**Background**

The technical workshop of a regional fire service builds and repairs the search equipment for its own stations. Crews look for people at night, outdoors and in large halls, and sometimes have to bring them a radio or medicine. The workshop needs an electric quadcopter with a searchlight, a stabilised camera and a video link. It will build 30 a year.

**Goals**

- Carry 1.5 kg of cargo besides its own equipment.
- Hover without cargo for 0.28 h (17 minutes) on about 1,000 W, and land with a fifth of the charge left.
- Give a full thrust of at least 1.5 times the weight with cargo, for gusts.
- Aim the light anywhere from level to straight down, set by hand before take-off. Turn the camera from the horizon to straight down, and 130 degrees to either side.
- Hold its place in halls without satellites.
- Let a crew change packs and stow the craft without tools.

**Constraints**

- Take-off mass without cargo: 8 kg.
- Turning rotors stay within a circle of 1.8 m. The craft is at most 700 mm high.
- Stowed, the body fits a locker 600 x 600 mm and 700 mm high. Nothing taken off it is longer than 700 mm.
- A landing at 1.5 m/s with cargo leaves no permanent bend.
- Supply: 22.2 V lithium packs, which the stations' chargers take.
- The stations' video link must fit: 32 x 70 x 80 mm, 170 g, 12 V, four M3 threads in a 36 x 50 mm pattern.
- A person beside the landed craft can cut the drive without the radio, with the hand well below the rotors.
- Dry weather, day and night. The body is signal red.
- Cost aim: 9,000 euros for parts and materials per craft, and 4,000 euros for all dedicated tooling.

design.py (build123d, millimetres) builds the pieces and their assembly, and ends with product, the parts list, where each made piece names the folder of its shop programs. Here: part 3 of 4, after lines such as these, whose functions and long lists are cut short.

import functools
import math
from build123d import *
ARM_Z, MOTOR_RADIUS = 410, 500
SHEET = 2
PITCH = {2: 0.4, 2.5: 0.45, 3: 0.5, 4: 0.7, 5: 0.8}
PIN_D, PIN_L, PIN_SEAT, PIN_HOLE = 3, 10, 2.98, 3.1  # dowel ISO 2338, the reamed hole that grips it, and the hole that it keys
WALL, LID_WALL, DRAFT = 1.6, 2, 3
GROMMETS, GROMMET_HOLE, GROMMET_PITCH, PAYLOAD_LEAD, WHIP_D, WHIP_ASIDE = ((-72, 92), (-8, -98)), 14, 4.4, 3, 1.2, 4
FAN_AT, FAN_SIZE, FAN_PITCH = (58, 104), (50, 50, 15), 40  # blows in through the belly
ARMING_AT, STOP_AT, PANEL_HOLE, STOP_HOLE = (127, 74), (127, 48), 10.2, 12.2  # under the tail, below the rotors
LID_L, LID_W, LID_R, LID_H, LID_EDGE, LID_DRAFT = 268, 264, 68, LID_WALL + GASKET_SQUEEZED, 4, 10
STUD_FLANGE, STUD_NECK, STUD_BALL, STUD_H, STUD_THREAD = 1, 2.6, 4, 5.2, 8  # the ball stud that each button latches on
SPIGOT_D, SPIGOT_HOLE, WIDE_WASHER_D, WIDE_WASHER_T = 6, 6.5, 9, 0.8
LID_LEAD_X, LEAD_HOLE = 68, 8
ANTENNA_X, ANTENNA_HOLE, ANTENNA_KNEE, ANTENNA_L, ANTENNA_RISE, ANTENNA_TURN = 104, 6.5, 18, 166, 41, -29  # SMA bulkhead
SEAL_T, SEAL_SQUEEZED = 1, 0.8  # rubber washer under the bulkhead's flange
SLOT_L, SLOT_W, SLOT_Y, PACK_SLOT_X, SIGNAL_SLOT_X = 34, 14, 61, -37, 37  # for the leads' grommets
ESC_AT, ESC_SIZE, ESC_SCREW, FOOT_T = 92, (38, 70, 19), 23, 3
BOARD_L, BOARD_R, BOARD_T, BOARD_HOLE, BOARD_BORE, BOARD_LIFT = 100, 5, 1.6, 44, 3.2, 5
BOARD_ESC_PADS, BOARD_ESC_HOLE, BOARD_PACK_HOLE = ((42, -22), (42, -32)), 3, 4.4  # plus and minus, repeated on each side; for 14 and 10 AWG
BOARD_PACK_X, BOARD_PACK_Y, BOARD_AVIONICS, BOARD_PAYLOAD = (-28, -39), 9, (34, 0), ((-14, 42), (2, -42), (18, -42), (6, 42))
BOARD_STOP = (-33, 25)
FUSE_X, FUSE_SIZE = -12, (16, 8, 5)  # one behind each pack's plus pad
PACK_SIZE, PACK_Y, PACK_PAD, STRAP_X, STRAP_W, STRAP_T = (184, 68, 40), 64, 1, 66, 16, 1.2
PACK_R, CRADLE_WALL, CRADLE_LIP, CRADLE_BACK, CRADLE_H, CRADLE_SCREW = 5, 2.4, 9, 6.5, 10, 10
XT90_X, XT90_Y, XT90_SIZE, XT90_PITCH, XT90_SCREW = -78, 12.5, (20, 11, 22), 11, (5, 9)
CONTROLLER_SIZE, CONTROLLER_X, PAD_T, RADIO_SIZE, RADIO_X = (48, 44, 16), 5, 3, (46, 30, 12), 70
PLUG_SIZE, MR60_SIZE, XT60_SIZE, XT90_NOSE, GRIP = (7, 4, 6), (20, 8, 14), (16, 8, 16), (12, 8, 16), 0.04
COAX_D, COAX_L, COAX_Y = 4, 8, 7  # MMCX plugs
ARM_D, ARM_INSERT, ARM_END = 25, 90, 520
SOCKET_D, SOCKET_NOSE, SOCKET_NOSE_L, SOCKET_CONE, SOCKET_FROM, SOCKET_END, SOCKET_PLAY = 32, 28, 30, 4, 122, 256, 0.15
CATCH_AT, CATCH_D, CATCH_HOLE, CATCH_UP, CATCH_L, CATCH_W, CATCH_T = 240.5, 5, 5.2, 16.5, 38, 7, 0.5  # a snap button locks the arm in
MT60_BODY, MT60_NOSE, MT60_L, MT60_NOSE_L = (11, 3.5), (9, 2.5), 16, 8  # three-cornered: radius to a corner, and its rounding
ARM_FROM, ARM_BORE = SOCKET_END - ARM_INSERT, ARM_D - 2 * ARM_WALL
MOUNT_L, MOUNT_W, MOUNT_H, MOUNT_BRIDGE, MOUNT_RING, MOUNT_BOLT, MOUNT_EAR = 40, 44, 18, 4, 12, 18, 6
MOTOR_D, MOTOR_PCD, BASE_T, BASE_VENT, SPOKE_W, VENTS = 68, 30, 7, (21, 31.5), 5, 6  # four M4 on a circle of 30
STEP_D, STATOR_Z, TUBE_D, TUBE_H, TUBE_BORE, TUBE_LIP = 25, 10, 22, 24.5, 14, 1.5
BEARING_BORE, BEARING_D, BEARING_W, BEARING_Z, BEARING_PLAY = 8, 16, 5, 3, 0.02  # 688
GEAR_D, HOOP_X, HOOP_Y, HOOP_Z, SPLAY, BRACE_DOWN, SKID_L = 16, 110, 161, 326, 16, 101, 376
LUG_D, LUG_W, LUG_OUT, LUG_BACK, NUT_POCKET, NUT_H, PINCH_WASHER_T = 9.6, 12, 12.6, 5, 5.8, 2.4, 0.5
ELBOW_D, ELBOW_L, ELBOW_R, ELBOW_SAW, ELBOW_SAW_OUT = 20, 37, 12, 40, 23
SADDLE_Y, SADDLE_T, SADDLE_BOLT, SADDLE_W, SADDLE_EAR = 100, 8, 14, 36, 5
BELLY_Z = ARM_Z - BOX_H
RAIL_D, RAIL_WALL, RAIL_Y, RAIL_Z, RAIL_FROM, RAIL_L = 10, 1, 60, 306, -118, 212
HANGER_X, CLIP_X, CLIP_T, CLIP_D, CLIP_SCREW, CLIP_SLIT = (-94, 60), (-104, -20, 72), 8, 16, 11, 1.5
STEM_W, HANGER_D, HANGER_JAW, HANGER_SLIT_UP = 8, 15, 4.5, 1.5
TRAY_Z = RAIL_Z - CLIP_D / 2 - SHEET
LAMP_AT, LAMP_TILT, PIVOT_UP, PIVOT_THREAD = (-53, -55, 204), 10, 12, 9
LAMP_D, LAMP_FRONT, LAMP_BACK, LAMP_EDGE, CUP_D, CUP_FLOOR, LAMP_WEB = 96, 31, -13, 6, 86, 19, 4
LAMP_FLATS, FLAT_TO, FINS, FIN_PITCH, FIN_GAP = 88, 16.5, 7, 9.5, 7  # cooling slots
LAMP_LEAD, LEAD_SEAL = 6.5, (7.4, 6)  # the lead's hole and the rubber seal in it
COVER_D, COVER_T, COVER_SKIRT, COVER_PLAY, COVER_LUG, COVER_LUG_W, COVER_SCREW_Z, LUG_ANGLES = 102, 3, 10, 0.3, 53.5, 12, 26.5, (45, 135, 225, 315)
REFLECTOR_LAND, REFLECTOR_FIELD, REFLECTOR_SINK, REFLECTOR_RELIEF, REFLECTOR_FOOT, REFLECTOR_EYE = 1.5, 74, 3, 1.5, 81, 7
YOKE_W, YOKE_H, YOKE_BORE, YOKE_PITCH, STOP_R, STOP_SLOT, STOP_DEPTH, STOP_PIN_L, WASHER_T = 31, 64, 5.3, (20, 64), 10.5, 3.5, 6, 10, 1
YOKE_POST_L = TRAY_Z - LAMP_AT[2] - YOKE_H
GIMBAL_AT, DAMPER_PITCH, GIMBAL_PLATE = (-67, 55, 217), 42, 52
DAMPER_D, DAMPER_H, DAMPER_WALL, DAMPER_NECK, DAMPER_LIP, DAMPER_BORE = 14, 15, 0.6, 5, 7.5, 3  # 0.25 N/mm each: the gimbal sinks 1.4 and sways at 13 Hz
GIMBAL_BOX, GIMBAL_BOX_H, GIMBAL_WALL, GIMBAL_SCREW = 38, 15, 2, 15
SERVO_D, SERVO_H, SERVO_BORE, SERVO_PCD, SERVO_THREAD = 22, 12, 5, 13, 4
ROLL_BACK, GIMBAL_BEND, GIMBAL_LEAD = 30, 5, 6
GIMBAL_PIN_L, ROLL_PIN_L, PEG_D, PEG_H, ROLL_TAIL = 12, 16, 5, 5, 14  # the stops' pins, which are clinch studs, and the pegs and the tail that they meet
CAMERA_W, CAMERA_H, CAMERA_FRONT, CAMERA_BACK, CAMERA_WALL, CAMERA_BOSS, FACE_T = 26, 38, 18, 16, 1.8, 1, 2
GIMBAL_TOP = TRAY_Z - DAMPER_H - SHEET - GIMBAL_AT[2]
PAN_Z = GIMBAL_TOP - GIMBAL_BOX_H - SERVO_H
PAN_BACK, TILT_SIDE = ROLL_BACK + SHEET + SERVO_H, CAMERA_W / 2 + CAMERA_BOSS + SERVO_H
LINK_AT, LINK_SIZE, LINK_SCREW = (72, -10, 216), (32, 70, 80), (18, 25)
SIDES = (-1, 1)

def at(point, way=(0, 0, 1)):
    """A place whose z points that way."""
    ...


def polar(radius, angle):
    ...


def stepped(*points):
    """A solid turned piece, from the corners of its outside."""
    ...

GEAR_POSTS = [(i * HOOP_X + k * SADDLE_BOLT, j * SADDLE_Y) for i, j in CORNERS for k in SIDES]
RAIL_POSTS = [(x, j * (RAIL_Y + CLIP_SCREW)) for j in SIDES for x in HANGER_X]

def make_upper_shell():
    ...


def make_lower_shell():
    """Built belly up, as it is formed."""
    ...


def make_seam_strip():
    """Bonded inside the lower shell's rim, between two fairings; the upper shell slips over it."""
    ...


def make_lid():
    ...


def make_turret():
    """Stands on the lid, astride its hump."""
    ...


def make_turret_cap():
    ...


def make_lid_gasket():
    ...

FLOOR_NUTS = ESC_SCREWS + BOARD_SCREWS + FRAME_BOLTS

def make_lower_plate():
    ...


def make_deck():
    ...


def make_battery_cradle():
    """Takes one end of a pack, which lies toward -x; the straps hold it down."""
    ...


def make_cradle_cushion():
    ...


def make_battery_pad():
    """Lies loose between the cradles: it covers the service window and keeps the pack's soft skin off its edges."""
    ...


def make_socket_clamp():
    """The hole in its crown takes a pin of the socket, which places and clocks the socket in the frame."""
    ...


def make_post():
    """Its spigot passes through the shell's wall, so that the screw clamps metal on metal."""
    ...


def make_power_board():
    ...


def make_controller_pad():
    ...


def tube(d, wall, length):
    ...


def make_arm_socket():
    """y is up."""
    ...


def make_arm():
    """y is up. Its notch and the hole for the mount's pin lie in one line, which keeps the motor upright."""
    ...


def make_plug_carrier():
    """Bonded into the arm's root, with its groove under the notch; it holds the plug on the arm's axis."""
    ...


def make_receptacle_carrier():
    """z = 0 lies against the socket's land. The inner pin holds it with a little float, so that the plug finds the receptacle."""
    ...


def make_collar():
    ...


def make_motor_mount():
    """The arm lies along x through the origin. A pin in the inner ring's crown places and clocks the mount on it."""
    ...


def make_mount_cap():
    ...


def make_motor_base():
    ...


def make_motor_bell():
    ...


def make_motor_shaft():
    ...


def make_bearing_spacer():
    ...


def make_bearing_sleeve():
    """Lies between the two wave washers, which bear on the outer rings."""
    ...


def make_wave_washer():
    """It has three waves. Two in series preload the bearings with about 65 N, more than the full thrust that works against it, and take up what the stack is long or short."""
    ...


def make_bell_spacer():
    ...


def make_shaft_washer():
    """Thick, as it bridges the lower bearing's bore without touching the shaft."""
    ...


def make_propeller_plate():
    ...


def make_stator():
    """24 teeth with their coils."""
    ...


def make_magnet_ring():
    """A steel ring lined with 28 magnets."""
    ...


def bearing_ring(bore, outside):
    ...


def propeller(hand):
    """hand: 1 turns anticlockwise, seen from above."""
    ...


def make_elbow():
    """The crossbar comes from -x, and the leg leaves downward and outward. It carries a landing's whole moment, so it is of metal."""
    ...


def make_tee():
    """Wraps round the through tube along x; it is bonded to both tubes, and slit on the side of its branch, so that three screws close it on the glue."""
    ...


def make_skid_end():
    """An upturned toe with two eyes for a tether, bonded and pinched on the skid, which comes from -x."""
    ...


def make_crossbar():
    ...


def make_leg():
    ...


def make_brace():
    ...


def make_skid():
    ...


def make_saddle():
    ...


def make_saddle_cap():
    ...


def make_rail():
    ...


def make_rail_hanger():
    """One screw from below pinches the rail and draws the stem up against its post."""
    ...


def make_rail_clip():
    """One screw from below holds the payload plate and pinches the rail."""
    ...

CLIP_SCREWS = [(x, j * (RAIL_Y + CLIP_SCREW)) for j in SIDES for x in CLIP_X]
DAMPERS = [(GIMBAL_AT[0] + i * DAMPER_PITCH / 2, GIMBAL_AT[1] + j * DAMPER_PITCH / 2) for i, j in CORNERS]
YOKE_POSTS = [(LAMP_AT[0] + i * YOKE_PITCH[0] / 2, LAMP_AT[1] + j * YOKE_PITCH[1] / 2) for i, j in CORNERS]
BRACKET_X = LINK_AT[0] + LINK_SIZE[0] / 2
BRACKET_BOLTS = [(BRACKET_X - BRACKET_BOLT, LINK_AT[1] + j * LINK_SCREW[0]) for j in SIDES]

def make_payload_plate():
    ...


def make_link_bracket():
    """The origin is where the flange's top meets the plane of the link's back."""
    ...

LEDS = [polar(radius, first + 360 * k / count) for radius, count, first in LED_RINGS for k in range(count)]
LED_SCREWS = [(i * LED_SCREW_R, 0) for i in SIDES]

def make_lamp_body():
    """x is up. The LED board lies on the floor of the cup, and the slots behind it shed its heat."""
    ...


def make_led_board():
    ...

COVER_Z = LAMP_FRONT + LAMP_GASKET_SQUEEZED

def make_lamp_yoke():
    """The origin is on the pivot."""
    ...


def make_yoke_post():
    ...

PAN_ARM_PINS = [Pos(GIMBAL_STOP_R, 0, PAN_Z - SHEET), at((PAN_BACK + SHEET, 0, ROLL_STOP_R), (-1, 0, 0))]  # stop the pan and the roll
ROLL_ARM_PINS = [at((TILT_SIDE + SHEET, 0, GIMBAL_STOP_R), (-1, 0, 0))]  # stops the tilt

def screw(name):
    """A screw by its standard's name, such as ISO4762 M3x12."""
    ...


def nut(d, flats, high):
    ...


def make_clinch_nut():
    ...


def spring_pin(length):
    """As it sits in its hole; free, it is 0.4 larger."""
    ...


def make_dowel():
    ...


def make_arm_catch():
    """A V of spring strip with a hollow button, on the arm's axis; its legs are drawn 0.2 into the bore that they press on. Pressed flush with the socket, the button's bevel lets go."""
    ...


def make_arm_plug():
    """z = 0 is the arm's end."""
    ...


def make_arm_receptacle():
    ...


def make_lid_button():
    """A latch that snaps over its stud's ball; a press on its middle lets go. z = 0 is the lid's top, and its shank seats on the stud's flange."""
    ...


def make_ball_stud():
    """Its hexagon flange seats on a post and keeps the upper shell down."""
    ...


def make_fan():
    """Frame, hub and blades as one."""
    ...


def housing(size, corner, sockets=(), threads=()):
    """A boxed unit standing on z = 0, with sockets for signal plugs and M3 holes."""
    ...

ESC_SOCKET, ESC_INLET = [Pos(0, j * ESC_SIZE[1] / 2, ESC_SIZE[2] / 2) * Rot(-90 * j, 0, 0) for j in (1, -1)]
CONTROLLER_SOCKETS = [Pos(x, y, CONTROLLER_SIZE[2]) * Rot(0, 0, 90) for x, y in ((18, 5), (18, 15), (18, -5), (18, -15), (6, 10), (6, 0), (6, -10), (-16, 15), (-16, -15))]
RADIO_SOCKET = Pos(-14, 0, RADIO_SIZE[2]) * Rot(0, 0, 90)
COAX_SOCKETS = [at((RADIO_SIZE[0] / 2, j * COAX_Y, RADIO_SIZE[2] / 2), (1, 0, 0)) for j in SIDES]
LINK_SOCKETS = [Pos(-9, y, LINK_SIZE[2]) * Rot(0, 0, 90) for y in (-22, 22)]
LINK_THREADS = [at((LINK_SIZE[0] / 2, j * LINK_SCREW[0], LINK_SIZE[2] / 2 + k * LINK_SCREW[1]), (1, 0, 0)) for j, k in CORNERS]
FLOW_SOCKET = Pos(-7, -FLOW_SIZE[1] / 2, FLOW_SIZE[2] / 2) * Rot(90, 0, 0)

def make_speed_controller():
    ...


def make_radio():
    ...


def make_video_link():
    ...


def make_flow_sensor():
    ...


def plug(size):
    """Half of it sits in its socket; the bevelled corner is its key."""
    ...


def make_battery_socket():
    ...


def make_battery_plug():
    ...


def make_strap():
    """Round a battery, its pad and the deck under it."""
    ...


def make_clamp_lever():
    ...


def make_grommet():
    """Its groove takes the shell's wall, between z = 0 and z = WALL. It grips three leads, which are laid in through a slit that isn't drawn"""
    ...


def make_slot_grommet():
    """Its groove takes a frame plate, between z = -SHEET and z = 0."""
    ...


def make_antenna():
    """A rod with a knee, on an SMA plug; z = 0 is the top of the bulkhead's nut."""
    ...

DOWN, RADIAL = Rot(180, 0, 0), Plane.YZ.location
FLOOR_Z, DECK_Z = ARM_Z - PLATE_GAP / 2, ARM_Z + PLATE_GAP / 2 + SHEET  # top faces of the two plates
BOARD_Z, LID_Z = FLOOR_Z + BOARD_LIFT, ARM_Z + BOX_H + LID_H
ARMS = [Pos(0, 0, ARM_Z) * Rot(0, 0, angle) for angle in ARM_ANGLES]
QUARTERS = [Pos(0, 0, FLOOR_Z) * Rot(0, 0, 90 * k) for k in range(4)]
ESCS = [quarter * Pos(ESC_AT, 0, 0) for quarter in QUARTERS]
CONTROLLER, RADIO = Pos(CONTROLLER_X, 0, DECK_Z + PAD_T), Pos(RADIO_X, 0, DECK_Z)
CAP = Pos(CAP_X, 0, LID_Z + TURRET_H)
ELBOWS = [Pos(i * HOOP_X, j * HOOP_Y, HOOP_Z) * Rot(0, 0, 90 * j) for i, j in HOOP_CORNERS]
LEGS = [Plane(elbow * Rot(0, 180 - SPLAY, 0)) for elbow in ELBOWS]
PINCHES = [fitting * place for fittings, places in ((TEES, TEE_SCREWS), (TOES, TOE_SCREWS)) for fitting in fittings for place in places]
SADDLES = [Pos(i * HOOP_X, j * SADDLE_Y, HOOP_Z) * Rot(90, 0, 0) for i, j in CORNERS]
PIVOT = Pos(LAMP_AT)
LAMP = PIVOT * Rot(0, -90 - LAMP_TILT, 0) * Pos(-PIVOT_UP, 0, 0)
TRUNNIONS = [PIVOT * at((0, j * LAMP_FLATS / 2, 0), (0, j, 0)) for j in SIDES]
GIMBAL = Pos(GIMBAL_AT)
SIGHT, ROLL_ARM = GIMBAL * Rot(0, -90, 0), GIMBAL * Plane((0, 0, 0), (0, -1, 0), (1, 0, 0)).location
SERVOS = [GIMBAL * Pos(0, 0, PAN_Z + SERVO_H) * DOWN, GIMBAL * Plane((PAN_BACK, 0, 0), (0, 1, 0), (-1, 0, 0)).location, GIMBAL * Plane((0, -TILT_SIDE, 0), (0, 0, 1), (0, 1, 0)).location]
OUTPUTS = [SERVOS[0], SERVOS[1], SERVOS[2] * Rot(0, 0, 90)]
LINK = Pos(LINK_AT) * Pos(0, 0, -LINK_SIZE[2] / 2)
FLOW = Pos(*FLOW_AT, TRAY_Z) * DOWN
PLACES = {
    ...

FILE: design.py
    "Pinch nut": [place * Pos(0, 0, NUT_H - LUG_W) * DOWN for place in PINCHES],
    "Saddle": SADDLES,
    "Saddle cap": [saddle * Rot(0, 0, 180) for saddle in SADDLES],
    "Saddle screw": [Pos(x, y, HOOP_Z - SADDLE_EAR) * DOWN for x, y in GEAR_POSTS],
    "Rail": [at((RAIL_FROM, j * RAIL_Y, RAIL_Z), (1, 0, 0)) for j in SIDES],
    "Rail hanger": [Pos(x, j * RAIL_Y, RAIL_Z) * Rot(0, 0, 90 - 90 * j) * RADIAL for j in SIDES for x in HANGER_X],
    "Rail clip": [Pos(x, j * RAIL_Y, RAIL_Z) * Rot(0, 0, 90 - 90 * j) * RADIAL for j in SIDES for x in CLIP_X],
    "Hanger screw": [Pos(x, y, RAIL_Z - HANGER_JAW) * DOWN for x, y in RAIL_POSTS],
    "Payload plate": [Pos(0, 0, TRAY_Z)],
    "Plate screw": [Pos(x, y, TRAY_Z) * DOWN for x, y in CLIP_SCREWS],
    "Link bracket": [Pos(BRACKET_X, LINK_AT[1], TRAY_Z)],
    "Bracket screw": [Pos(x, y, TRAY_Z + SHEET) for x, y in BRACKET_BOLTS],
    "Video link": [LINK],
    "Flow sensor": [FLOW],
    "Yoke post": [Pos(x, y, TRAY_Z - YOKE_POST_L) for x, y in YOKE_POSTS],
    "Lamp yoke": [PIVOT],
    "Lamp body": [LAMP],
    "Stop pin": [LAMP * at((PIVOT_UP - STOP_R, STOP_DEPTH - LAMP_FLATS / 2, 0), (0, -1, 0))],
    "Lead seal": [LAMP * Pos(0, 0, CUP_FLOOR - LAMP_WEB / 2) * DOWN],
    "LED board": [LAMP * Pos(0, 0, CUP_FLOOR)],
    "LED board screw": [LAMP * Pos(x, y, CUP_FLOOR + BOARD_T) for x, y in LED_SCREWS],
    "Reflector": [LAMP * Pos(0, 0, CUP_FLOOR + BOARD_T)],
    "LED lens": [LAMP * Pos(x, y, LAMP_FRONT - REFLECTOR_SINK) for x, y in LEDS],
    "Lamp gasket": [LAMP * Pos(0, 0, LAMP_FRONT)],
    "Lamp cover": [LAMP * Pos(0, 0, COVER_Z)],
    "Cover screw": [LAMP * at((*polar(COVER_LUG, a), COVER_SCREW_Z), (*polar(1, a), 0)) for a in LUG_ANGLES],
    "Friction washer": [trunnion * Pos(0, 0, z) for z in (0, WASHER_T + SHEET) for trunnion in TRUNNIONS],
    "Thumb screw": [TRUNNIONS[0] * Pos(0, 0, 2 * WASHER_T + SHEET)],
    "Pivot screw": [TRUNNIONS[1] * Pos(0, 0, 2 * WASHER_T + SHEET)],
    "Damper": [Pos(x, y, TRAY_Z - DAMPER_H) for x, y in DAMPERS],
    "Gimbal plate": [GIMBAL * Pos(0, 0, GIMBAL_TOP)],
    "Gimbal controller": [GIMBAL * Pos(0, 0, GIMBAL_TOP) * DOWN],
    "Gimbal box": [GIMBAL * Pos(0, 0, GIMBAL_TOP - GIMBAL_BOX_H)],
    "Gimbal motor case": SERVOS,
    "Gimbal motor output": OUTPUTS,
    "Gimbal screw": ([servo * Pos(i * SERVO_PCD / 2, 0, -SHEET) * DOWN for servo in SERVOS for i in SIDES]
                     + [output * Pos(i * SERVO_PCD / 2, 0, SERVO_H + SHEET) for output in OUTPUTS[:2] for i in SIDES]),
    "Camera screw": [OUTPUTS[2] * Pos(i * SERVO_PCD / 2, 0, SERVO_H + CAMERA_BOSS + CAMERA_WALL) for i in SIDES],
    "Lead bush": [place for output, servo in zip(OUTPUTS, SERVOS[1:]) for place in (output * Pos(0, 0, SERVO_H + SHEET), servo * Pos(0, 0, -SHEET) * DOWN)],
    "Pan arm": [GIMBAL],
    "Roll arm": [ROLL_ARM],
    "Gimbal stop pin": [GIMBAL * PAN_ARM_PINS[0], ROLL_ARM * ROLL_ARM_PINS[0]],
    "Roll stop pin": [GIMBAL * PAN_ARM_PINS[1]],
    "Camera case": [SIGHT * Rot(0, 0, 180)],
    "Camera face": [SIGHT * Pos(0, 0, CAMERA_FRONT)],
    "Camera module": [SIGHT * Pos(0, 0, CAMERA_FRONT - FACE_T)],
}

BLACK, RED, PLASTIC, STEEL = "black anodised", "#d0101a paint", "black plastic", "stainless steel"

MADE = {name: (material, finish) for material, finish, names in (
    ("aluminium 6061-T6", BLACK, ("Lower plate", "Deck", "Post", "Socket clamp", "Arm socket", "Collar", "Motor mount", "Mount cap", "Motor base", "Motor bell", "Propeller plate",
                                  "Saddle", "Saddle cap", "Rail hanger", "Rail clip", "Payload plate", "Yoke post", "Lamp body", "Gimbal plate", "Elbow")),
    ("aluminium 6061-T6", BLACK, ("Arm", "Rail")),
    ("aluminium 7075-T6", BLACK, ("Crossbar", "Leg", "Brace", "Skid")),
    ("aluminium 6061-T6", "aluminium", ("Bearing sleeve",)),
    ("aluminium 5052-H32", BLACK, ("Link bracket", "Lamp yoke", "Pan arm", "Roll arm")),
    ("stainless steel 303", STEEL, ("Motor shaft", "Bearing spacer", "Bell spacer", "Shaft washer")),
    ("ABS", RED, ("Lower shell", "Upper shell", "Lid")),
    ("ASA", RED, ("Turret",)),
    ("ASA", PLASTIC, ("Battery cradle", "Seam strip", "Plug carrier", "Receptacle carrier", "Tee", "Skid end", "Gimbal box", "Camera case", "Camera face")),
    ("acetal (POM)", PLASTIC, ("Turret cap",)),
    ("PC", "white plastic", ("Reflector",)),
    ("acrylic", "clear", ("Lamp cover",)),
    ("foam", "black rubber", ("Lid gasket", "Controller pad", "Cradle cushion")),
    ("foam", "white rubber", ("Lamp gasket",)),
    ("ABS", PLASTIC, ("Battery pad",)),
    ("FR4", "green plastic", ("Power board",)),
    ("FR4", "white plastic", ("LED board",))) for name in names}
SCREWS = {"Post screw": "ISO7380 M3x10", "Frame bolt": "ISO4762 M3x45", "Mount screw": "ISO4762 M3x12", "Motor screw": "ISO7380 M4x10", "Shaft screw": "ISO7380 M5x12",
          "Propeller screw": "ISO4762 M3x20", "Unit screw": "ISO7380 M3x8", "Plate screw": "ISO4762 M3x16", "Shell screw": "ISO7380 M3x8", "Tapping screw": "TAPPING 2.2x9.5",
          "Pinch screw": "ISO4762 M3x16", "Saddle screw": "ISO4762 M3x30", "Hanger screw": "ISO4762 M3x50", "Bracket screw": "ISO7380 M3x10", "LED board screw": "ISO4762 M2.5x6",
          "Cover screw": "ISO7380 M2.5x10", "Pivot screw": "ISO7380 M5x12", "Elbow screw": "ISO4762 M3x12", "Gimbal screw": "ISO4762 M2x5", "Camera screw": "ISO4762 M2x6",
          "Board screw": "ISO7380 M3x12", "Fan screw": "ISO7380 M3x25"}
STANDARD = {"Lock nut": "ISO10511 M3", "Pinch nut": "ISO10511 M3", "Clinch nut": "CLINCH M3", "Pinch washer": "ISO7089 M3", "Socket pin": "ISO2338 3x10", "Mount pin": "ISO2338 3x10",
            "Friction washer": "NYLON M5", "Bearing outer ring": "BEARING 688", "Bearing inner ring": "BEARING 688",
            "Gimbal stop pin": f"STUD M{PIN_D}x{GIMBAL_PIN_L}", "Roll stop pin": f"STUD M{PIN_D}x{ROLL_PIN_L}"}


def thread(place, d, length, male=False, pitch=None):
    return {"male": male, "d": d, "pitch": pitch or PITCH[d], "from": list(place.position), "to": list((place * Pos(0, 0, -length)).position)}


def unit(name, finish, grams, material="ABS", threads=()):
    return {"bought": name, "finish": finish, "material": material, "grams": grams, "threads": list(threads)}


ROTOR_MOTOR = "frameless brushless outrunner motor 62 x 12, 24 slots, 28 magnets, 250 rpm/V, 22.2 V 700 W"
GIMBAL_MOTOR = "hollow-shaft gimbal motor 22 x 12 with bearings and magnetic encoder, 12 V 3 W"
UNITS = {
    "Stator": unit(ROTOR_MOTOR, "copper", 140, "copper"),
    "Magnet ring": unit(ROTOR_MOTOR, "blackened steel", 54, "steel C45"),
    "Propeller CCW": unit("carbon propeller 22 x 7.2 inch, anticlockwise", "#303032 plastic", 56, "PA6-GF30"),
    "Propeller CW": unit("carbon propeller 22 x 7.2 inch, clockwise", "#303032 plastic", 56, "PA6-GF30"),
    "Clamp lever": unit("adjustable clamp lever M4 x 16", PLASTIC, 7, "zinc", [thread(Location(), 4, 16, True)]),
    "Wave washer": {**unit("bearing preload wave washer 15.8 x 12.5 x 0.4, 1.3 high when free", "blackened steel", 0.2, "spring steel"), "flexible": True},
    "Arm catch": {**unit("V-spring snap button clip 5 mm for a tube bore of 20", STEEL, 2.6, "stainless spring steel 301"), "flexible": True},
    "Arm plug": unit("MT60 three-pole plug 60 A", "yellow plastic", 4, "PA6"),
    "Arm receptacle": unit("MT60 three-pole receptacle 60 A", "yellow plastic", 4, "PA6"),
    "Stop pin": unit("slotted spring pin ISO 8752 3 x 10", STEEL, 0.3, "stainless spring steel 301"),
    "Speed controller": unit("brushless speed controller 6S 60 A with XT60 and MR60 sockets", BLACK, 72, "aluminium 6061-T6"),
    "Supply plug": unit("XT60 two-pole plug 60 A", "yellow plastic", 4, "PA6"),
    "Motor plug": unit("MR60 three-pole plug 60 A", "yellow plastic", 5, "PA6"),
    "Board spacer": unit("nylon spacer 6 x 3.2 x 5", "white plastic", 0.12, "PA6"),
    "Pack fuse": unit("surface-mount power fuse 80 A, 60 V", "white plastic", 2, "PA6"),
    "Flight controller": unit("flight controller with two inertial units and barometer, 5 V 3 W", "#505256 plastic", 50),
    "Radio": unit("control and telemetry radio 2.4 GHz, 5 V 1.5 W", "#505256 plastic", 25),
    "Coax plug": unit("MMCX snap-in coaxial plug", "brass", 0.6, "brass C360"),
    "Fan": unit("axial fan 50 x 50 x 15, 12 V 1.8 W, 28 m3/h", PLASTIC, 26, "PBT-GF30"),
    "Signal plug": unit("keyed latching signal plug, 1.25 mm pitch", "white plastic", 0.2, "PA6"),
    "Battery": unit("lithium polymer battery 6S 22.2 V 8 Ah 15C with protection and thermistor", "#2a4a8a plastic", 1100),
    "Strap": {**unit("hook-and-loop strap 16 mm", "black fabric", 4, "fabric"), "flexible": True},
    "Battery socket": unit("XT90 socket 90 A with foot", "yellow plastic", 10, "PA6"),
    "Battery plug": unit("XT90-S anti-spark plug 90 A", "yellow plastic", 9, "PA6"),
    "Grommet": unit("split rubber grommet 14 x 1.6 for two leads of 3 and one of 1.2", "black rubber", 1, "rubber EPDM"),
    "Slot grommet": unit("oval rubber grommet 34 x 14 x 2", "black rubber", 1, "rubber EPDM"),
    "Lead seal": unit("rubber wire seal 3 x 7.4 x 6", "black rubber", 0.2, "silicone"),
    "Satellite receiver": unit("GNSS receiver with patch antenna and compass, 5 V 0.3 W", "#b09a70 plastic", 14),
    "Antenna socket": unit("SMA bulkhead jack 1/4-36", "brass", 3, "brass C360", [thread(Pos(0, 0, 11), 6.35, 11, True, 0.706)]),
    "Antenna seal": unit("rubber sealing washer 6.4 x 9 x 1", "black rubber", 0.05, "rubber EPDM"),
    "Antenna nut": unit("SMA nut 1/4-36", "brass", 0.5, "brass C360", [thread(Pos(0, 0, 2), 6.35, 2, pitch=0.706)]),
    "Antenna": unit("rod antenna 2.4 GHz 5 dBi with knee and SMA plug", PLASTIC, 16, threads=[thread(DOWN, 6.35, 7, pitch=0.706)]),
    "Arming button": unit("sealed push button M10, 24 V 1 A, for arming", PLASTIC, 4, threads=[thread(Location(), 10, 9, True, 0.75)]),
    "Button nut": unit("panel nut M10 x 0.75, 13 across flats", "brass", 1, "brass C360", [thread(Pos(0, 0, 2), 10, 2, pitch=0.75)]),
    "Stop button": unit("sealed latching push-pull stop button M12, break contact 30 V 1 A", "red plastic", 9, threads=[thread(Location(), 12, 10, True, 1)]),
    "Stop nut": unit("panel nut M12 x 1, 15 across flats", "brass", 1.4, "brass C360", [thread(Pos(0, 0, 2), 12, 2, pitch=1)]),
    "Lid button": unit("push-button ball latch M10 x 0.75, 90 N", RED, 4.5, "aluminium 6061-T6", [thread(Location(), 10, LID_H - STUD_FLANGE, True, 0.75)]),
    "Ball stud": unit("ball stud 4 x M3 for a push-button latch", STEEL, 1.2, "stainless steel 303", [thread(Location(), 3, STUD_THREAD, True)]),
    "Shell washer": unit("wide washer ISO 7093 M3", STEEL, 0.35, "stainless steel 304"),
    "LED lens": unit("total-reflection LED lens 12 mm, 25 degrees", "clear", 0.5, "acrylic"),
    "Video link": unit("video link, 12 V 6 W", "white plastic", 170, threads=[thread(place, 3, 7) for place in LINK_THREADS]),
    "Flow sensor": unit("optical flow and range sensor, 5 V 0.5 W", PLASTIC, 5),
    "Thumb screw": unit("knurled thumb screw DIN 464 M5 x 12", "blackened steel", 15, "steel C45", [thread(Location(), 5, 12, True)]),
    "Damper": unit("hollow silicone damper ball 14 x 15, 30 Shore A, 0.25 N/mm", "black rubber", 0.6, "silicone"),
    "Gimbal controller": unit("three-axis gimbal controller with motor drivers, 12 V 1 W", "green plastic", 5),
    "Gimbal motor case": unit(GIMBAL_MOTOR, BLACK, 8, "aluminium 6061-T6", [thread(Pos(i * SERVO_PCD / 2, 0, 0) * DOWN, 2, SERVO_THREAD) for i in SIDES]),
    "Gimbal motor output": unit(GIMBAL_MOTOR, BLACK, 9, "aluminium 6061-T6", [thread(Pos(i * SERVO_PCD / 2, 0, SERVO_H), 2, SERVO_THREAD) for i in SIDES]),
    "Lead bush": unit("nylon cable bush 4 x 6 x 2", PLASTIC, 0.1, "PA6"),
    "Camera module": unit("daylight and thermal camera module with inertial unit, 5 V 2 W", "#101828 plastic", 28),
}


# ================================================================ order of assembly
def copies(name, *numbers):
    return [f"{name}-{n}" for n in numbers or range(1, len(PLACES[name]) + 1)]


def share(k, each, after=0):
    """The numbers of the k-th set of so many copies."""
    return range(after + k * each + 1, after + (k + 1) * each + 1)


def heading(place, way=(0, 0, 1)):
    return [round(v, 6) + 0.0 for v in (place * Pos(way)).position - place.position]


def put(name, numbers=(), way=(0, 0, 1), travel=25):
    """Steps that bring copies in from a side of their own; those that come the same way share a step."""
    steps = {}
    for n in numbers or range(1, len(PLACES[name]) + 1):
        steps.setdefault(tuple(heading(PLACES[name][n - 1], way)), []).append(f"{name}-{n}")
    return [{"put": names, "from": list(side), "travel": travel} for side, names in steps.items()]


def first(name, number=1):
    return [{"put": copies(name, number)}]


def group(name, steps, side, travel):
    return [{"group": name, "steps": steps}, {"put": ["@" + name], "from": list(side), "travel": travel}]


UP, UNDER, ALONG_X, ALONG_Y, BACK_X = (0, 0, 1), (0, 0, -1), (1, 0, 0), (0, 1, 0), (-1, 0, 0)


def socket_steps(k):
    n = k + 1
    carrier = first("Receptacle carrier", n) + put("Arm receptacle", [n])
    steps = first("Arm socket", n) + group(f"receptacle {n}", carrier, heading(ARMS[k], BACK_X), 50) + put("Socket pin", share(k, 2), travel=12)
    return group(f"socket {n}", steps, UP, 40)


def frame_steps():
    floor = len(FLOOR_NUTS)
    deck = (first("Deck") + put("Clinch nut", share(0, 4, floor)) + put("Slot grommet", [3, 4, 5], travel=10) + put("Post", range(13, 21)) + put("Post screw", range(13, 21))
            + put("Battery socket") + put("Unit screw", range(9, 13)) + put("Battery cradle") + put("Tapping screw", range(8, 16)))
    return (first("Lower plate") + put("Clinch nut", share(0, floor)) + put("Slot grommet", [1, 2], travel=10) + put("Post", range(1, 13)) + put("Post screw", range(1, 13))
            + put("Speed controller") + put("Unit screw", range(1, 9)) + put("Board spacer") + group("power board", first("Power board") + put("Pack fuse"), UP, 25) + put("Board screw") + put("Supply plug", travel=10)
            + put("Socket clamp", range(1, 9), (0, -1, 0)) + [step for k in range(4) for step in socket_steps(k)] + put("Socket clamp", range(9, 17), ALONG_Y) + put("Motor plug", travel=10)
            + group("deck", deck, UP, 40) + put("Frame bolt", travel=50)
            + put("Controller pad") + put("Flight controller") + put("Radio") + put("Signal plug", range(1, 11)) + put("Coax plug", travel=8))


def shell_steps():
    belly = (first("Lower shell") + put("Seam strip") + put("Grommet", way=UNDER, travel=10) + put("Fan") + put("Shell washer", range(1, 5)) + put("Fan screw", travel=30) + put("Lock nut", range(1, 5))
             + put("Stop button", travel=30) + put("Stop nut") + put("Arming button") + put("Button nut", [1]))
    return group("belly", belly, UNDER, 70)


def pinch_steps(numbers):
    return put("Pinch nut", numbers, travel=6) + put("Pinch washer", numbers, travel=6) + put("Pinch screw", numbers, travel=18)


def side_steps(k):
    """One side of the landing gear: skid, two legs, their brace and elbows. Tees and toes go on with epoxy, and their screws are only nipped up."""
    a, b, up_the_leg = 2 * k + 1, 2 * k + 2, list(-LEGS[2 * k].z_dir)
    brace = first("Brace", k + 1) + put("Tee", [a, b], UNDER, 40)
    return (first("Skid", k + 1) + [{"put": copies("Tee", 4 + n), "from": [i, 0, 0], "travel": 110} for n, i in ((a, -1), (b, 1))] + put("Skid end", [a, b], ALONG_X, 35)
            + put("Leg", [a, b], UNDER, 40) + group(f"brace {k + 1}", brace, up_the_leg, 130) + [{"put": copies("Elbow", a, b), "from": up_the_leg, "travel": 35}]
            + pinch_steps([*share(k, 6), *share(k, 6, 12), *share(k, 2, 24)]) + put("Elbow screw", [2 * a, 2 * b], travel=14))


def gear_steps():
    gear = side_steps(0) + put("Crossbar", travel=35) + group("right side", side_steps(1), ALONG_Y, 35) + put("Elbow screw", [1, 3, 5, 7], travel=14)
    return put("Saddle", way=(0, -1, 0)) + group("landing gear", gear, UNDER, 40) + put("Saddle cap", way=ALONG_Y) + put("Saddle screw", travel=40)


def rail_steps(k):
    a, b = 2 * k + 1, 2 * k + 2
    slid = [("Rail clip", 3 * k + 2, -1), ("Rail hanger", a, -1), ("Rail hanger", b, 1), ("Rail clip", 3 * k + 1, -1), ("Rail clip", 3 * k + 3, 1)]
    steps = first("Rail", k + 1) + [{"put": copies(name, n), "from": [i, 0, 0], "travel": RAIL_L / 2} for name, n, i in slid]
    return group(f"rail {k + 1}", steps, UNDER, 60) + put("Hanger screw", [a, b], travel=60)


def servo_step(n, way):
    return [{"put": [f"Gimbal motor case-{n}", f"Gimbal motor output-{n}"], "from": heading(SERVOS[n - 1], way), "travel": 15}]


def gimbal_steps():
    """Built from the pan motor down to the camera, so that a straight driver reaches each screw."""
    camera = first("Camera case") + servo_step(3, UNDER) + put("Camera screw", travel=30)
    roll = first("Roll arm") + put("Gimbal stop pin", [2], UNDER, 15) + put("Lead bush", [3, 4], travel=5) + servo_step(2, UNDER) + put("Gimbal screw", [9, 10], travel=8)
    arm = first("Pan arm") + put("Gimbal stop pin", [1], UNDER, 15) + put("Roll stop pin", way=UNDER, travel=20)
    pan = first("Gimbal box") + servo_step(1, UP) + put("Gimbal screw", [1, 2]) + group("pan arm", arm, UNDER, 25) + put("Lead bush", [1, 2], travel=5) + put("Gimbal screw", [7, 8], travel=8)
    top = first("Gimbal plate") + put("Gimbal controller") + put("Damper")
    return (pan + group("roll", roll, BACK_X, 60) + put("Gimbal screw", [3, 4]) + group("camera", camera, BACK_X, 50) + put("Gimbal screw", [5, 6]) + put("Camera module", travel=35)
            + put("Camera face") + group("gimbal top", top, UP, 20) + put("Tapping screw", range(4, 8)))


def lamp_steps():
    lamp = (first("Lamp body") + put("Lead seal", travel=35) + put("LED board") + put("LED board screw") + put("Reflector") + put("LED lens") + put("Lamp gasket") + put("Lamp cover")
            + put("Cover screw") + put("Friction washer", [1, 2]))
    return (first("Lamp yoke") + put("Yoke post") + put("Post screw", range(25, 29)) + group("lamp", lamp, UNDER, 70) + put("Stop pin") + put("Friction washer", [3, 4])
            + put("Thumb screw") + put("Pivot screw"))


def payload_steps():
    link = first("Link bracket") + put("Video link", way=BACK_X) + put("Unit screw", range(13, 17)) + put("Signal plug", [11, 12], travel=8)
    tray = (first("Payload plate") + put("Flow sensor") + put("Signal plug", [13], travel=8) + group("video link", link, UNDER, 20) + put("Bracket screw") + put("Lock nut", [5, 6], travel=10)
            + group("gimbal", gimbal_steps(), UNDER, 20) + group("searchlight", lamp_steps(), UNDER, 20) + put("Post screw", range(21, 25)))
    return rail_steps(0) + rail_steps(1) + group("payload", tray, UNDER, 40) + put("Plate screw")


def arm_steps(k):
    """The motor is built bell down, so that each spacer slips over the shaft; the rotor is balanced to G 2.5 with balancing putty before that."""
    n = k + 1
    rotor = first("Motor bell", n) + put("Motor shaft", [n], travel=40) + put("Magnet ring", [n], UNDER) + put("Bell spacer", [n], UNDER, 30)
    lower, upper = [[{"put": copies("Bearing outer ring", m) + copies("Bearing inner ring", m), "from": list(UNDER), "travel": 25}] for m in share(k, 2)]
    motor = (rotor + group(f"stator {n}", first("Motor base", n) + upper + put("Stator", [n]), UNDER, 30) + put("Bearing spacer", [n], UNDER) + put("Wave washer", [2 * n], UNDER)
             + put("Bearing sleeve", [n], UNDER) + put("Wave washer", [2 * n - 1], UNDER) + lower + put("Shaft washer", [n]) + put("Shaft screw", [n]))
    mount = first("Motor mount", n) + put("Mount pin", [n], travel=12)
    plug = first("Plug carrier", n) + put("Arm plug", [n], UNDER)
    pipe = first("Arm", n) + put("Arm catch", [n], BACK_X, 85) + group(f"plug {n}", plug, heading(ARMS[k], BACK_X), 25)
    arm = (motor + group(f"mount {n}", mount, UNDER, 25) + put("Motor screw", share(k, 4)) + group(f"tube {n}", pipe, UNDER, 25) + put("Mount cap", share(k, 2), ALONG_Y)
           + put("Mount screw", share(k, 4)))
    return put("Collar", [n]) + group(f"arm {n}", arm, heading(ARMS[k], ALONG_X), ARM_INSERT + 10) + put("Clamp lever", [n])


def roof_steps():
    return put("Upper shell", travel=80) + put("Shell washer", range(5, 9)) + put("Shell screw") + put("Ball stud")


def top_steps():
    turret = first("Turret") + put("Satellite receiver") + put("Turret cap") + put("Tapping screw", [1, 2, 3])
    lid = (first("Lid") + group("turret", turret, UP, 70) + put("Antenna seal", way=UNDER) + put("Antenna socket", way=UNDER) + put("Antenna nut") + put("Antenna")
           + put("Lid button") + put("Button nut", range(2, 6)))
    return (put("Battery pad", travel=60) + put("Cradle cushion", travel=10) + put("Battery", travel=60) + [{"put": copies("Strap"), "in_place": "threaded"}] + [{"put": copies("Battery plug"), "path": [[-10, 0, 0], [0, 0, 50]]}]
            + put("Lid gasket") + group("lid", lid, UP, 30))


def order():
    """Every screw in metal that has no lock nut has a nylon locking patch, but for the levers and the thumb screw; liquid locker would craze ABS and acrylic.

    Only the posts' screws in the plates are set with strong liquid locker, on the bare frame, so that a post stays put when its outer screw is undone.
    """
    return (frame_steps() + shell_steps() + gear_steps() + payload_steps() + roof_steps()
            + [step for k in range(4) for step in arm_steps(k)] + top_steps()
            + put("Propeller CCW") + put("Propeller CW") + put("Propeller plate") + put("Propeller screw"))


def joins():
    def pairs(a, b, numbers, how):
        return [[f"{a}-{m}", f"{b}-{n}", how] for m, n in numbers]

    def all_on_one(count, after=0):
        return [(n, 1) for n in share(0, count, after)]

    four, eight, one = [(n, n) for n in range(1, 5)], [(n, (n + 1) // 2) for n in range(1, 9)], [(1, 1)]
    halves = [(n, (n + 1) // 2) for n in range(1, 5)]
    clamped = (pairs("Socket clamp", "Arm socket", eight + [(m + 8, n) for m, n in eight], "clamp") + pairs("Collar", "Arm socket", four, "clamp") + pairs("Arm socket", "Arm", four, "clamp")
               + pairs("Mount cap", "Arm", eight, "clamp") + pairs("Motor mount", "Arm", four, "clamp")
               + pairs("Elbow", "Leg", four, "clamp") + pairs("Elbow", "Crossbar", [(1, 1), (2, 2), (3, 1), (4, 2)], "clamp")
               + pairs("Saddle", "Crossbar", halves, "clamp") + pairs("Saddle cap", "Crossbar", halves, "clamp") + pairs("Rail hanger", "Rail", halves, "clamp")
               + pairs("Rail clip", "Rail", [(n, (n + 2) // 3) for n in range(1, 7)], "clamp"))
    pressed = (pairs("Socket pin", "Arm socket", eight, "press") + pairs("Mount pin", "Motor mount", four, "press") + pairs("Stop pin", "Lamp body", one, "press") + pairs("Lead seal", "Lamp body", one, "press")
               + pairs("Grommet", "Lower shell", halves[:2], "press") + pairs("Damper", "Payload plate", all_on_one(4), "press") + pairs("Damper", "Gimbal plate", all_on_one(4), "press")
               + pairs("Clinch nut", "Lower plate", all_on_one(len(FLOOR_NUTS)), "press") + pairs("Clinch nut", "Deck", all_on_one(4, len(FLOOR_NUTS)), "press")
               + pairs("Gimbal stop pin", "Pan arm", one, "press") + pairs("Roll stop pin", "Pan arm", one, "press") + pairs("Gimbal stop pin", "Roll arm", [(2, 1)], "press"))
    snapped = pairs("Arm catch", "Arm", four, "snap") + pairs("Arm catch", "Arm socket", four, "snap") + pairs("Lid button", "Ball stud", four, "snap")
    bonded = (pairs("Bearing outer ring", "Motor base", eight[1::2], "glue") + pairs("Stator", "Motor base", four, "glue") + pairs("Magnet ring", "Motor bell", four, "glue")
              + pairs("Plug carrier", "Arm", four, "glue") + pairs("Arm plug", "Plug carrier", four, "glue") + pairs("Arm receptacle", "Receptacle carrier", four, "glue")
              + pairs("LED lens", "Reflector", all_on_one(len(LEDS)), "glue") + pairs("Seam strip", "Lower shell", all_on_one(4), "glue")
              + pairs("Turret", "Lid", one, "glue") + pairs("Camera face", "Camera case", one, "glue") + pairs("Camera module", "Camera face", one, "glue")
              + pairs("Lead bush", "Pan arm", halves[:2], "glue") + pairs("Lead bush", "Roll arm", [(3, 1), (4, 1)], "glue")
              + pairs("Pack fuse", "Power board", all_on_one(2), "glue"))  # soldered
    # The printed fittings are bonded as well as pinched, so that their hold doesn't creep away
    fitted = [join for how in ("clamp", "glue") for join in (pairs("Tee", "Leg", four + [(m + 4, n) for m, n in four], how) + pairs("Tee", "Brace", halves, how)
                                                             + pairs("Tee", "Skid", [(m + 4, n) for m, n in halves], how) + pairs("Skid end", "Skid", halves, how))]
    taped = [[f"{a}-1", f"{b}-1", "glue"] for a, b in (("Lid gasket", "Upper shell"), ("Satellite receiver", "Turret"), ("Controller pad", "Deck"), ("Flight controller", "Controller pad"),
                                                       ("Radio", "Deck"), ("Flow sensor", "Payload plate"), ("Gimbal controller", "Gimbal plate"))] + pairs("Cradle cushion", "Battery cradle", four, "glue")
    plugged = (pairs("Battery plug", "Battery socket", four[:2], "press") + pairs("Motor plug", "Speed controller", four, "press") + pairs("Supply plug", "Speed controller", four, "press")
               + pairs("Arm plug", "Arm receptacle", four, "press") + pairs("Coax plug", "Radio", all_on_one(2), "press")
               + pairs("Signal plug", "Flight controller", all_on_one(9), "press") + pairs("Signal plug", "Radio", [(10, 1)], "press")
               + pairs("Signal plug", "Video link", [(11, 1), (12, 1)], "press") + pairs("Signal plug", "Flow sensor", [(13, 1)], "press"))
    return clamped + pressed + snapped + bonded + fitted + taped + plugged + pairs("Strap", "Battery", halves, "tie")


# ================================================================ wiring
def lead(d, colour, *route, place=Location()):
    """A cable round corners, bent at 4.5 diameters where its legs are long enough. A body's name in the route takes the corners after it."""
    body, corners = "frame", []
    for item in route:
        if isinstance(item, str):
            body = item
        else:
            corners.append((body, (place * (item if isinstance(item, Location) else Pos(item))).position))
    legs = [b - a for (_, a), (_, b) in zip(corners, corners[1:])]
    through = [(*corners[0], legs[0])]
    for k, ((body, corner), a, b) in enumerate(zip(corners[1:], legs, legs[1:])):
        cut = min(4.5 * d * math.tan(math.radians(a.get_angle(b) / 2)), a.length * (0.95 if k == 0 else 0.5), b.length * (0.95 if k == len(legs) - 2 else 0.5))
        through += [(body, corner - a.normalized() * cut, a), (body, corner + b.normalized() * cut, b)]
    through.append((*corners[-1], legs[-1]))
    through = [now for now, before in zip(through, [None, *through]) if not before or (now[1] - before[1]).length > 0.3]
    return {"d": d, "finish": f"{colour} rubber", "through": [[body, [round(v, 2) for v in point], [round(v, 4) for v in way.normalized()]] for body, point, way in through]}


def power_leads():
    leads, pad_z = [], BOARD_Z + BOARD_T
    for j in SIDES:
        for colour, i, pad_x in (("red", 1, BOARD_PACK_X[0]), ("black", -1, BOARD_PACK_X[1])):
            y, z, turn = j * XT90_Y, DECK_Z + (XT90_SIZE[2] + i * XT90_PITCH) / 2, XT90_X - XT90_SIZE[0] - 24
            leads += [lead(5, colour, (-PACK_SIZE[0] / 2, j * 56, z + 2 * CRADLE_H), (turn, j * 48, z + 4), (turn, y, z), (XT90_X - XT90_SIZE[0], y, z)),
                      lead(5, colour, (XT90_X + XT90_SIZE[0], y, z), (pad_x, j * BOARD_PACK_Y, z), (pad_x, j * BOARD_PACK_Y, pad_z))]
    for quarter in QUARTERS:
        for colour, i, (x, y) in zip(("red", "black"), SIDES, BOARD_ESC_PADS):
            start, far = (Pos(ESC_AT, 0, 0) * ESC_INLET * Pos(3.6 * i, 0, XT60_SIZE[2] / 2)).position, -64 - 3 * i
            leads.append(lead(3.5, colour, tuple(start), (start.X, far, start.Z), (62, far, 26), (x, y, 26), (x, y, pad_z - FLOOR_Z), place=quarter))
    return leads


def phase_leads():
    """From each stator, out of the base, into the open end of the arm and past the catch to the arm's plug; then from its receptacle to the speed controller's plug."""
    leads = []
    for arm in ARMS:
        plug_end = Rot(0, 0, -45) * Pos(0, 0, FLOOR_Z - ARM_Z) * Pos(ESC_AT, 0, 0) * ESC_SOCKET * Pos(0, 0, MR60_SIZE[2] / 2)
        for k, past, pole in zip((-1, 0, 1), ((-6, 0), (5.5, -3), (6, 0)), (150, 270, 30)):
            y, coil, cup = 2.8 * k, MOTOR_RADIUS + sum(BASE_VENT) / 2 + 2, polar(2.6, pole)
            leads += [lead(2.4, "black", (coil, y, MOUNT_H + STATOR_Z - 2.5), (coil, y, -6), (CATCH_AT + 70, y, -6), (CATCH_AT + 20, *past), (CATCH_AT - CATCH_L - 3, *past),
                           (ARM_FROM + MT60_L + 6, *cup), (ARM_FROM + MT60_L, *cup), place=arm),
                      lead(2.4, "black", (ARM_FROM - MT60_L, *cup), (SOCKET_FROM - 18, *cup), plug_end * Pos(-6 * k, 0, 12), plug_end * Pos(-6 * k, 0, 0), place=arm)]
    return leads


def to_belly(x, above=22):
    """The way from between the plates, down the right-hand floor slot at that x."""
    return [(x, SLOT_Y, DECK_Z - 15), (x, SLOT_Y, BELLY_Z + above)]


def signal_leads():
    """The two to the lid have a long loop of slack in its hump, so that the lid can be lifted clear and unplugged. The radio's second antenna is a whip, tied to the front right leg."""
    ends = [(CONTROLLER * place * Pos(0, 0, PLUG_SIZE[2] / 2)).position for place in CONTROLLER_SOCKETS]
    front, back, under, over, hump = SIGNAL_SLOT_X - 2.5, SIGNAL_SLOT_X + 3, DECK_Z - 11, LID_Z - 14, LID_Z + 20
    drop = lambda end, z=over: [(end.X, end.Y, z), tuple(end)]
    leads = [lead(1.6, "white", esc * Pos(-ESC_SIZE[0] / 2, 0, 12), esc * Pos(-ESC_SIZE[0] / 2 - 12, 0, 12), esc * Pos(-ESC_SIZE[0] / 2 - 20, 0, under - FLOOR_Z),
                  (back, 0.7 * end.Y, under), (back, 0.7 * end.Y, over - 4), *drop(end, over - 4)) for esc, end in zip(ESCS, ends)]
    radio = (RADIO * RADIO_SOCKET * Pos(0, 0, PLUG_SIZE[2] / 2)).position
    flow, (x, y) = (FLOW * FLOW_SOCKET * Pos(0, 0, PLUG_SIZE[2] / 2)).position, (GROMMETS[0][0] + GROMMET_PITCH / 2, GROMMETS[0][1])
    (rod, whip), turn = [(RADIO * place * Pos(0, 0, COAX_L / 2)).position for place in COAX_SOCKETS], ANTENNA_X + 12
    eye, leg, fan = (GROMMETS[0][0], GROMMETS[0][1] + WHIP_ASIDE), ELBOWS[2] * Rot(0, 180 - SPLAY, 0), BOARD_PAYLOAD[3]
    beside = lambda down, out=0: leg * Pos((GEAR_D + WHIP_D) / 2 + out, 0, down)
    return leads + [
        lead(PAYLOAD_LEAD, "black", *drop(ends[8], LID_Z)[::-1], (front, 7, LID_Z), (front, 7, under - 4), *to_belly(8, 20), (x, y, BELLY_Z + 20), (x, y, HOOP_Z - 8), (x + 40, flow.Y + 20, flow.Z),
             (flow.X, flow.Y + 20, flow.Z), tuple(flow)),
        lead(2.5, "grey", (*BOARD_AVIONICS, BOARD_Z + BOARD_T), (*BOARD_AVIONICS, over + 4), *drop(ends[4], over + 4)),
        lead(2, "grey", *drop(radio, over + 2)[::-1], *drop(ends[5], over + 2)),
        lead(2, "grey", CAP, CAP * Pos(0, 0, -30), (LID_LEAD_X, 0, LID_Z + 65), (LID_LEAD_X, 0, over), (30, -10, over), (20, -20, hump), (20, -70, hump), (-28, -70, hump), (-28, -30, hump), *drop(ends[6], hump)),
        lead(2, "black", tuple(rod), (turn, rod.Y, rod.Z), (turn, 20, over - 8), (36, 20, over), (20, 28, hump), (20, 70, hump), (-28, 70, hump), (-28, -4, hump + 8), (26, -4, hump + 8), (48, -8, over - 12),
             (ANTENNA_X, 0, over - 14), (ANTENNA_X, 0, LID_Z - LID_WALL - SEAL_SQUEEZED - 8)),
        lead(WHIP_D, "black", tuple(whip), (whip.X + 10, whip.Y, whip.Z), (whip.X + 10, whip.Y, whip.Z + 12), (SIGNAL_SLOT_X + 1, whip.Y, whip.Z + 12), (SIGNAL_SLOT_X + 1, whip.Y, under - 4), *to_belly(-1, 15),
             (*eye, BELLY_Z + 15), (*eye, HOOP_Z + 4), (-HOOP_X, HOOP_Y - 28, HOOP_Z - 15), beside(18, 7), beside(ELBOW_L + 2, 3), beside(ELBOW_L + 10), beside(ELBOW_L + 36)),
        lead(1, "black", *[leg * Pos(*polar(GEAR_D / 2 + 2, a), ELBOW_L + 12) for a in range(0, 361, 30)]),
        lead(1.6, "grey", *drop(ends[7], over - 2)[::-1], (front, 12, over - 2), (front, 12, under - 4), *to_belly(12, 34), (*ARMING_AT, BELLY_Z + 34), (*ARMING_AT, BELLY_Z + 16)),
        lead(2, "red", (*BOARD_STOP, BOARD_Z + BOARD_T), (*BOARD_STOP, under - 4), *to_belly(-11.5, 28), (20, STOP_AT[1], BELLY_Z + 34), (*STOP_AT, BELLY_Z + 34), (*STOP_AT, BELLY_Z + 20)),
        lead(2, "black", (*fan, BOARD_Z + BOARD_T), (*fan, under - 4), *to_belly(3, 10), (3, FAN_AT[1], BELLY_Z + 10), (FAN_AT[0] - FAN_SIZE[0] / 2, FAN_AT[1], BELLY_Z + 10))]


def payload_leads():
    def from_board(plug_at, grommet):
        (x, y), slot = plug_at, math.copysign(SLOT_Y, plug_at[1])
        return [(x, y, BOARD_Z + BOARD_T), (x, y, DECK_Z - 11), (x / 2, slot, DECK_Z - 11), (x / 2, slot, BELLY_Z + 22), (*grommet, BELLY_Z + 22)]

    (x, y, z), far, near = GIMBAL_AT, (GROMMETS[0][0] - GROMMET_PITCH / 2, GROMMETS[0][1]), [(GROMMETS[1][0] + i * GROMMET_PITCH / 2, GROMMETS[1][1]) for i in SIDES]
    sockets = [(LINK * place * Pos(0, 0, PLUG_SIZE[2] / 2)).position for place in LINK_SOCKETS]
    return [
        lead(PAYLOAD_LEAD, "red", *from_board(BOARD_PAYLOAD[0], far), (*far, HOOP_Z), (x, y - 4.5, HOOP_Z), (x, y - 4.5, z + GIMBAL_TOP)),
        lead(PAYLOAD_LEAD, "black", *from_board(BOARD_PAYLOAD[1], near[0]), (*near[0], TRAY_Z - 30), (20, -85, LAMP_AT[2] - 5), "lamp", LAMP * Pos(0, 0, LAMP_BACK - 25), LAMP * Pos(0, 0, CUP_FLOOR)),
        lead(PAYLOAD_LEAD, "black", *from_board(BOARD_PAYLOAD[2], near[1]), (*near[1], TRAY_Z - 14), (sockets[0].X, sockets[0].Y, TRAY_Z - 14), tuple(sockets[0])),
        lead(2, "black", (x + 2, y + 2, z + GIMBAL_TOP), (x + 2, y + 2, TRAY_Z - 6), (x + 40, y, TRAY_Z - 6), (sockets[1].X, sockets[1].Y, TRAY_Z - 12), tuple(sockets[1]))]


def gimbal_leads():
    """Each motor has a lead of seven 0.4 wires, for its phases and its encoder, and the camera one of fourteen micro-coaxial lines. Their tiny plugs aren't drawn"""
    loop, side, case = PAN_BACK + SHEET + 9, SERVO_D / 2 + 5, 2.4

    def through_pan(x, y, rise):
        return [(x, y, GIMBAL_TOP - 4), "pan", (x, y, PAN_Z - 8 + rise), (PAN_BACK - 10, side, PAN_Z - 9.5 + rise)]

    def through_roll(z):
        return [(loop, side, 12 + 2 * z), (loop, 0, z), "roll", (ROLL_BACK - 5, 0, z), (ROLL_BACK - 8, 8 - TILT_SIDE, side + 2 * z)]

    # Two slack ties through opposite dampers catch the gimbal if a lip pulls out
    ties = [lead(1, "black", (x, y, TRAY_Z - 8), (x, y, TRAY_Z + 7), (x, y + 12 * j, TRAY_Z + 7), (x, y + 12 * j, TRAY_Z - DAMPER_H - 9), (x, y, TRAY_Z - DAMPER_H - 9), (x, y, TRAY_Z - 9))
            for (x, y), j in zip(DAMPERS[::3], SIDES)]
    return ties + [
        lead(1.2, "black", (-1.9, 0, GIMBAL_TOP - 4), (-1.9, 0, PAN_Z + SERVO_H - 4), place=GIMBAL),
        lead(1.2, "black", *through_pan(0.3, 1.1, 2.5), (PAN_BACK - case, side + 2, 12), (PAN_BACK - case, side + 2, 0), (PAN_BACK - case, SERVO_D / 2, 0), place=GIMBAL),
        lead(1.2, "black", *through_pan(1, -0.1, 1.3), *through_roll(0.9), (0, case - TILT_SIDE, side + 2), (0, case - TILT_SIDE, SERVO_D / 2), place=GIMBAL),
        lead(1.6, "black", *through_pan(-0.4, -0.6, -0.2), *through_roll(-0.6), (12, -TILT_SIDE - SHEET - 9, side), (0, -TILT_SIDE - SHEET - 9, 0), "camera", (0, -(CAMERA_W - 9) / 2, 0), place=GIMBAL)]


def placed(name, shape):
    return [place * shape for place in PLACES[name]]


if __name__ == "__main__":
    assembly = Compound(children=[
        *placed("Lower plate", make_lower_plate()),  # Lower plate
        *placed("Deck", make_deck()),  # Deck
        *placed("Clinch nut", make_clinch_nut()),  # Clinch nut
        *placed("Slot grommet", make_slot_grommet()),  # Slot grommet
        *placed("Post", make_post()),  # Post
        *placed("Post screw", screw(SCREWS["Post screw"])),  # Post screw
        *placed("Socket clamp", make_socket_clamp()),  # Socket clamp
        *placed("Frame bolt", screw(SCREWS["Frame bolt"])),  # Frame bolt
        *placed("Lock nut", nut(3, 5.5, 4)),  # Lock nut
        *placed("Arm socket", make_arm_socket()),  # Arm socket
        *placed("Socket pin", make_dowel()),  # Socket pin
        *placed("Receptacle carrier", make_receptacle_carrier()),  # Receptacle carrier
        *placed("Arm receptacle", make_arm_receptacle()),  # Arm receptacle
        *placed("Collar", make_collar()),  # Collar
        *placed("Clamp lever", make_clamp_lever()),  # Clamp lever
        *placed("Arm", make_arm()),  # Arm
        *placed("Arm catch", make_arm_catch()),  # Arm catch
        *placed("Plug carrier", make_plug_carrier()),  # Plug carrier
        *placed("Arm plug", make_arm_plug()),  # Arm plug

        *placed("Motor mount", make_motor_mount()),  # Motor mount
        *placed("Mount pin", make_dowel()),  # Mount pin
        *placed("Mount cap", make_mount_cap()),  # Mount cap
        *placed("Mount screw", screw(SCREWS["Mount screw"])),  # Mount screw
        *placed("Motor screw", screw(SCREWS["Motor screw"])),  # Motor screw
        *placed("Motor base", make_motor_base()),  # Motor base
        *placed("Stator", make_stator()),  # Stator
        *placed("Bearing outer ring", bearing_ring(11, BEARING_D)),  # Bearing outer ring
        *placed("Bearing inner ring", bearing_ring(BEARING_BORE, 10.6)),  # Bearing inner ring
        *placed("Bearing spacer", make_bearing_spacer()),  # Bearing spacer
        *placed("Bearing sleeve", make_bearing_sleeve()),  # Bearing sleeve
        *placed("Wave washer", make_wave_washer()),  # Wave washer
        *placed("Bell spacer", make_bell_spacer()),  # Bell spacer
        *placed("Motor shaft", make_motor_shaft()),  # Motor shaft
        *placed("Shaft washer", make_shaft_washer()),  # Shaft washer
        *placed("Shaft screw", screw(SCREWS["Shaft screw"])),  # Shaft screw
        *placed("Magnet ring", make_magnet_ring()),  # Magnet ring
        *placed("Motor bell", make_motor_bell()),  # Motor bell
        *placed("Propeller CCW", propeller(1)),  # Propeller CCW
        *placed("Propeller CW", propeller(-1)),  # Propeller CW
        *placed("Propeller plate", make_propeller_plate()),  # Propeller plate
        *placed("Propeller screw", screw(SCREWS["Propeller screw"])),  # Propeller screw
        *placed("Speed controller", make_speed_controller()),  # Speed controller
        *placed("Motor plug", plug(MR60_SIZE)),  # Motor plug
        *placed("Supply plug", plug(XT60_SIZE)),  # Supply plug
        *placed("Unit screw", screw(SCREWS["Unit screw"])),  # Unit screw
        *placed("Board spacer", tube(6, 1.4, BOARD_LIFT)),  # Board spacer
        *placed("Power board", make_power_board()),  # Power board
        *placed("Pack fuse", housing(FUSE_SIZE, 1)),  # Pack fuse
        *placed("Board screw", screw(SCREWS["Board screw"])),  # Board screw
        *placed("Controller pad", make_controller_pad()),  # Controller pad
        *placed("Flight controller", housing(CONTROLLER_SIZE, 4, CONTROLLER_SOCKETS)),  # Flight controller
        *placed("Radio", make_radio()),  # Radio
        *placed("Coax plug", stepped((COAX_D / 2, -COAX_L / 2), (COAX_D / 2, COAX_L / 2))),  # Coax plug
        *placed("Signal plug", plug(PLUG_SIZE)),  # Signal plug
        *placed("Battery cradle", make_battery_cradle()),  # Battery cradle
        *placed("Cradle cushion", make_cradle_cushion()),  # Cradle cushion
        *placed("Battery pad", make_battery_pad()),  # Battery pad
        *placed("Battery", housing(PACK_SIZE, PACK_R)),  # Battery
        *placed("Strap", make_strap()),  # Strap
        *placed("Battery socket", make_battery_socket()),  # Battery socket
        *placed("Battery plug", make_battery_plug()),  # Battery plug
        *placed("Lower shell", make_lower_shell()),  # Lower shell
        *placed("Seam strip", make_seam_strip()),  # Seam strip
        *placed("Fan", make_fan()),  # Fan
        *placed("Fan screw", screw(SCREWS["Fan screw"])),  # Fan screw
        *placed("Stop button", stepped((5, -20), (5, -10), (6, -10), (6, 0), (8, 0), (8, 1.5), (4, 1.5), (4, 5), (8, 5), (8, 7.5), (5, 9))),  # Stop button
        *placed("Stop nut", nut(12, 15, 2)),  # Stop nut
        *placed("Upper shell", make_upper_shell()),  # Upper shell
        *placed("Grommet", make_grommet()),  # Grommet
        *placed("Lid gasket", make_lid_gasket()),  # Lid gasket
        *placed("Lid", make_lid()),  # Lid
        *placed("Lid button", make_lid_button()),  # Lid button
        *placed("Ball stud", make_ball_stud()),  # Ball stud
        *placed("Shell washer", tube(WIDE_WASHER_D, 2.9, WIDE_WASHER_T)),  # Shell washer
        *placed("Shell screw", screw(SCREWS["Shell screw"])),  # Shell screw
        *placed("Turret", make_turret()),  # Turret
        *placed("Turret cap", make_turret_cap()),  # Turret cap
        *placed("Satellite receiver", stepped((14, 0), (14, 3), (11, 3), (11, 8))),  # Satellite receiver
        *placed("Tapping screw", screw(SCREWS["Tapping screw"])),  # Tapping screw
        *placed("Antenna seal", tube(9, 1.3, SEAL_T)),  # Antenna seal
        *placed("Antenna socket", stepped((2, -8), (2, -2), (4.5, -2), (4.5, 0), (3.175, 0), (3.175, 11))),  # Antenna socket
        *placed("Antenna nut", nut(6.35, 8, 2)),  # Antenna nut
        *placed("Antenna", make_antenna()),  # Antenna
        *placed("Arming button", stepped((4, -16), (4, -9), (5, -9), (5, 0), (7, 0), (6.5, 2), (4, 2), (4, 3.5))),  # Arming button
        *placed("Button nut", nut(10, 13, 2)),  # Button nut
        *placed("Crossbar", make_crossbar()),  # Crossbar
        *placed("Elbow", make_elbow()),  # Elbow
        *placed("Elbow screw", screw(SCREWS["Elbow screw"])),  # Elbow screw
        *placed("Leg", make_leg()),  # Leg
        *placed("Tee", make_tee()),  # Tee
        *placed("Brace", make_brace()),  # Brace
        *placed("Skid", make_skid()),  # Skid
        *placed("Skid end", make_skid_end()),  # Skid end
        *placed("Pinch washer", tube(7, 1.9, PINCH_WASHER_T)),  # Pinch washer
        *placed("Pinch screw", screw(SCREWS["Pinch screw"])),  # Pinch screw
        *placed("Pinch nut", nut(3, 5.5, 4)),  # Pinch nut
        *placed("Saddle", make_saddle()),  # Saddle
        *placed("Saddle cap", make_saddle_cap()),  # Saddle cap
        *placed("Saddle screw", screw(SCREWS["Saddle screw"])),  # Saddle screw
        *placed("Rail", make_rail()),  # Rail
        *placed("Rail hanger", make_rail_hanger()),  # Rail hanger
        *placed("Rail clip", make_rail_clip()),  # Rail clip
        *placed("Hanger screw", screw(SCREWS["Hanger screw"])),  # Hanger screw
        *placed("Payload plate", make_payload_plate()),  # Payload plate
        *placed("Plate screw", screw(SCREWS["Plate screw"])),  # Plate screw
        *placed("Link bracket", make_link_bracket()),  # Link bracket
        *placed("Bracket screw", screw(SCREWS["Bracket screw"])),  # Bracket screw
        *placed("Video link", make_video_link()),  # Video link
        *placed("Flow sensor", make_flow_sensor()),  # Flow sensor
        *placed("Yoke post", make_yoke_post()),  # Yoke post
        *placed("Lamp yoke", make_lamp_yoke()),  # Lamp yoke
        *placed("Lamp body", make_lamp_body()),  # Lamp body
        *placed("Stop pin", spring_pin(STOP_PIN_L)),  # Stop pin
        *placed("Lead seal", tube(LEAD_SEAL[0], (LEAD_SEAL[0] - PAYLOAD_LEAD) / 2, LEAD_SEAL[1])),  # Lead seal
        *placed("LED board", make_led_board()),  # LED board
        *placed("LED board screw", screw(SCREWS["LED board screw"])),  # LED board screw
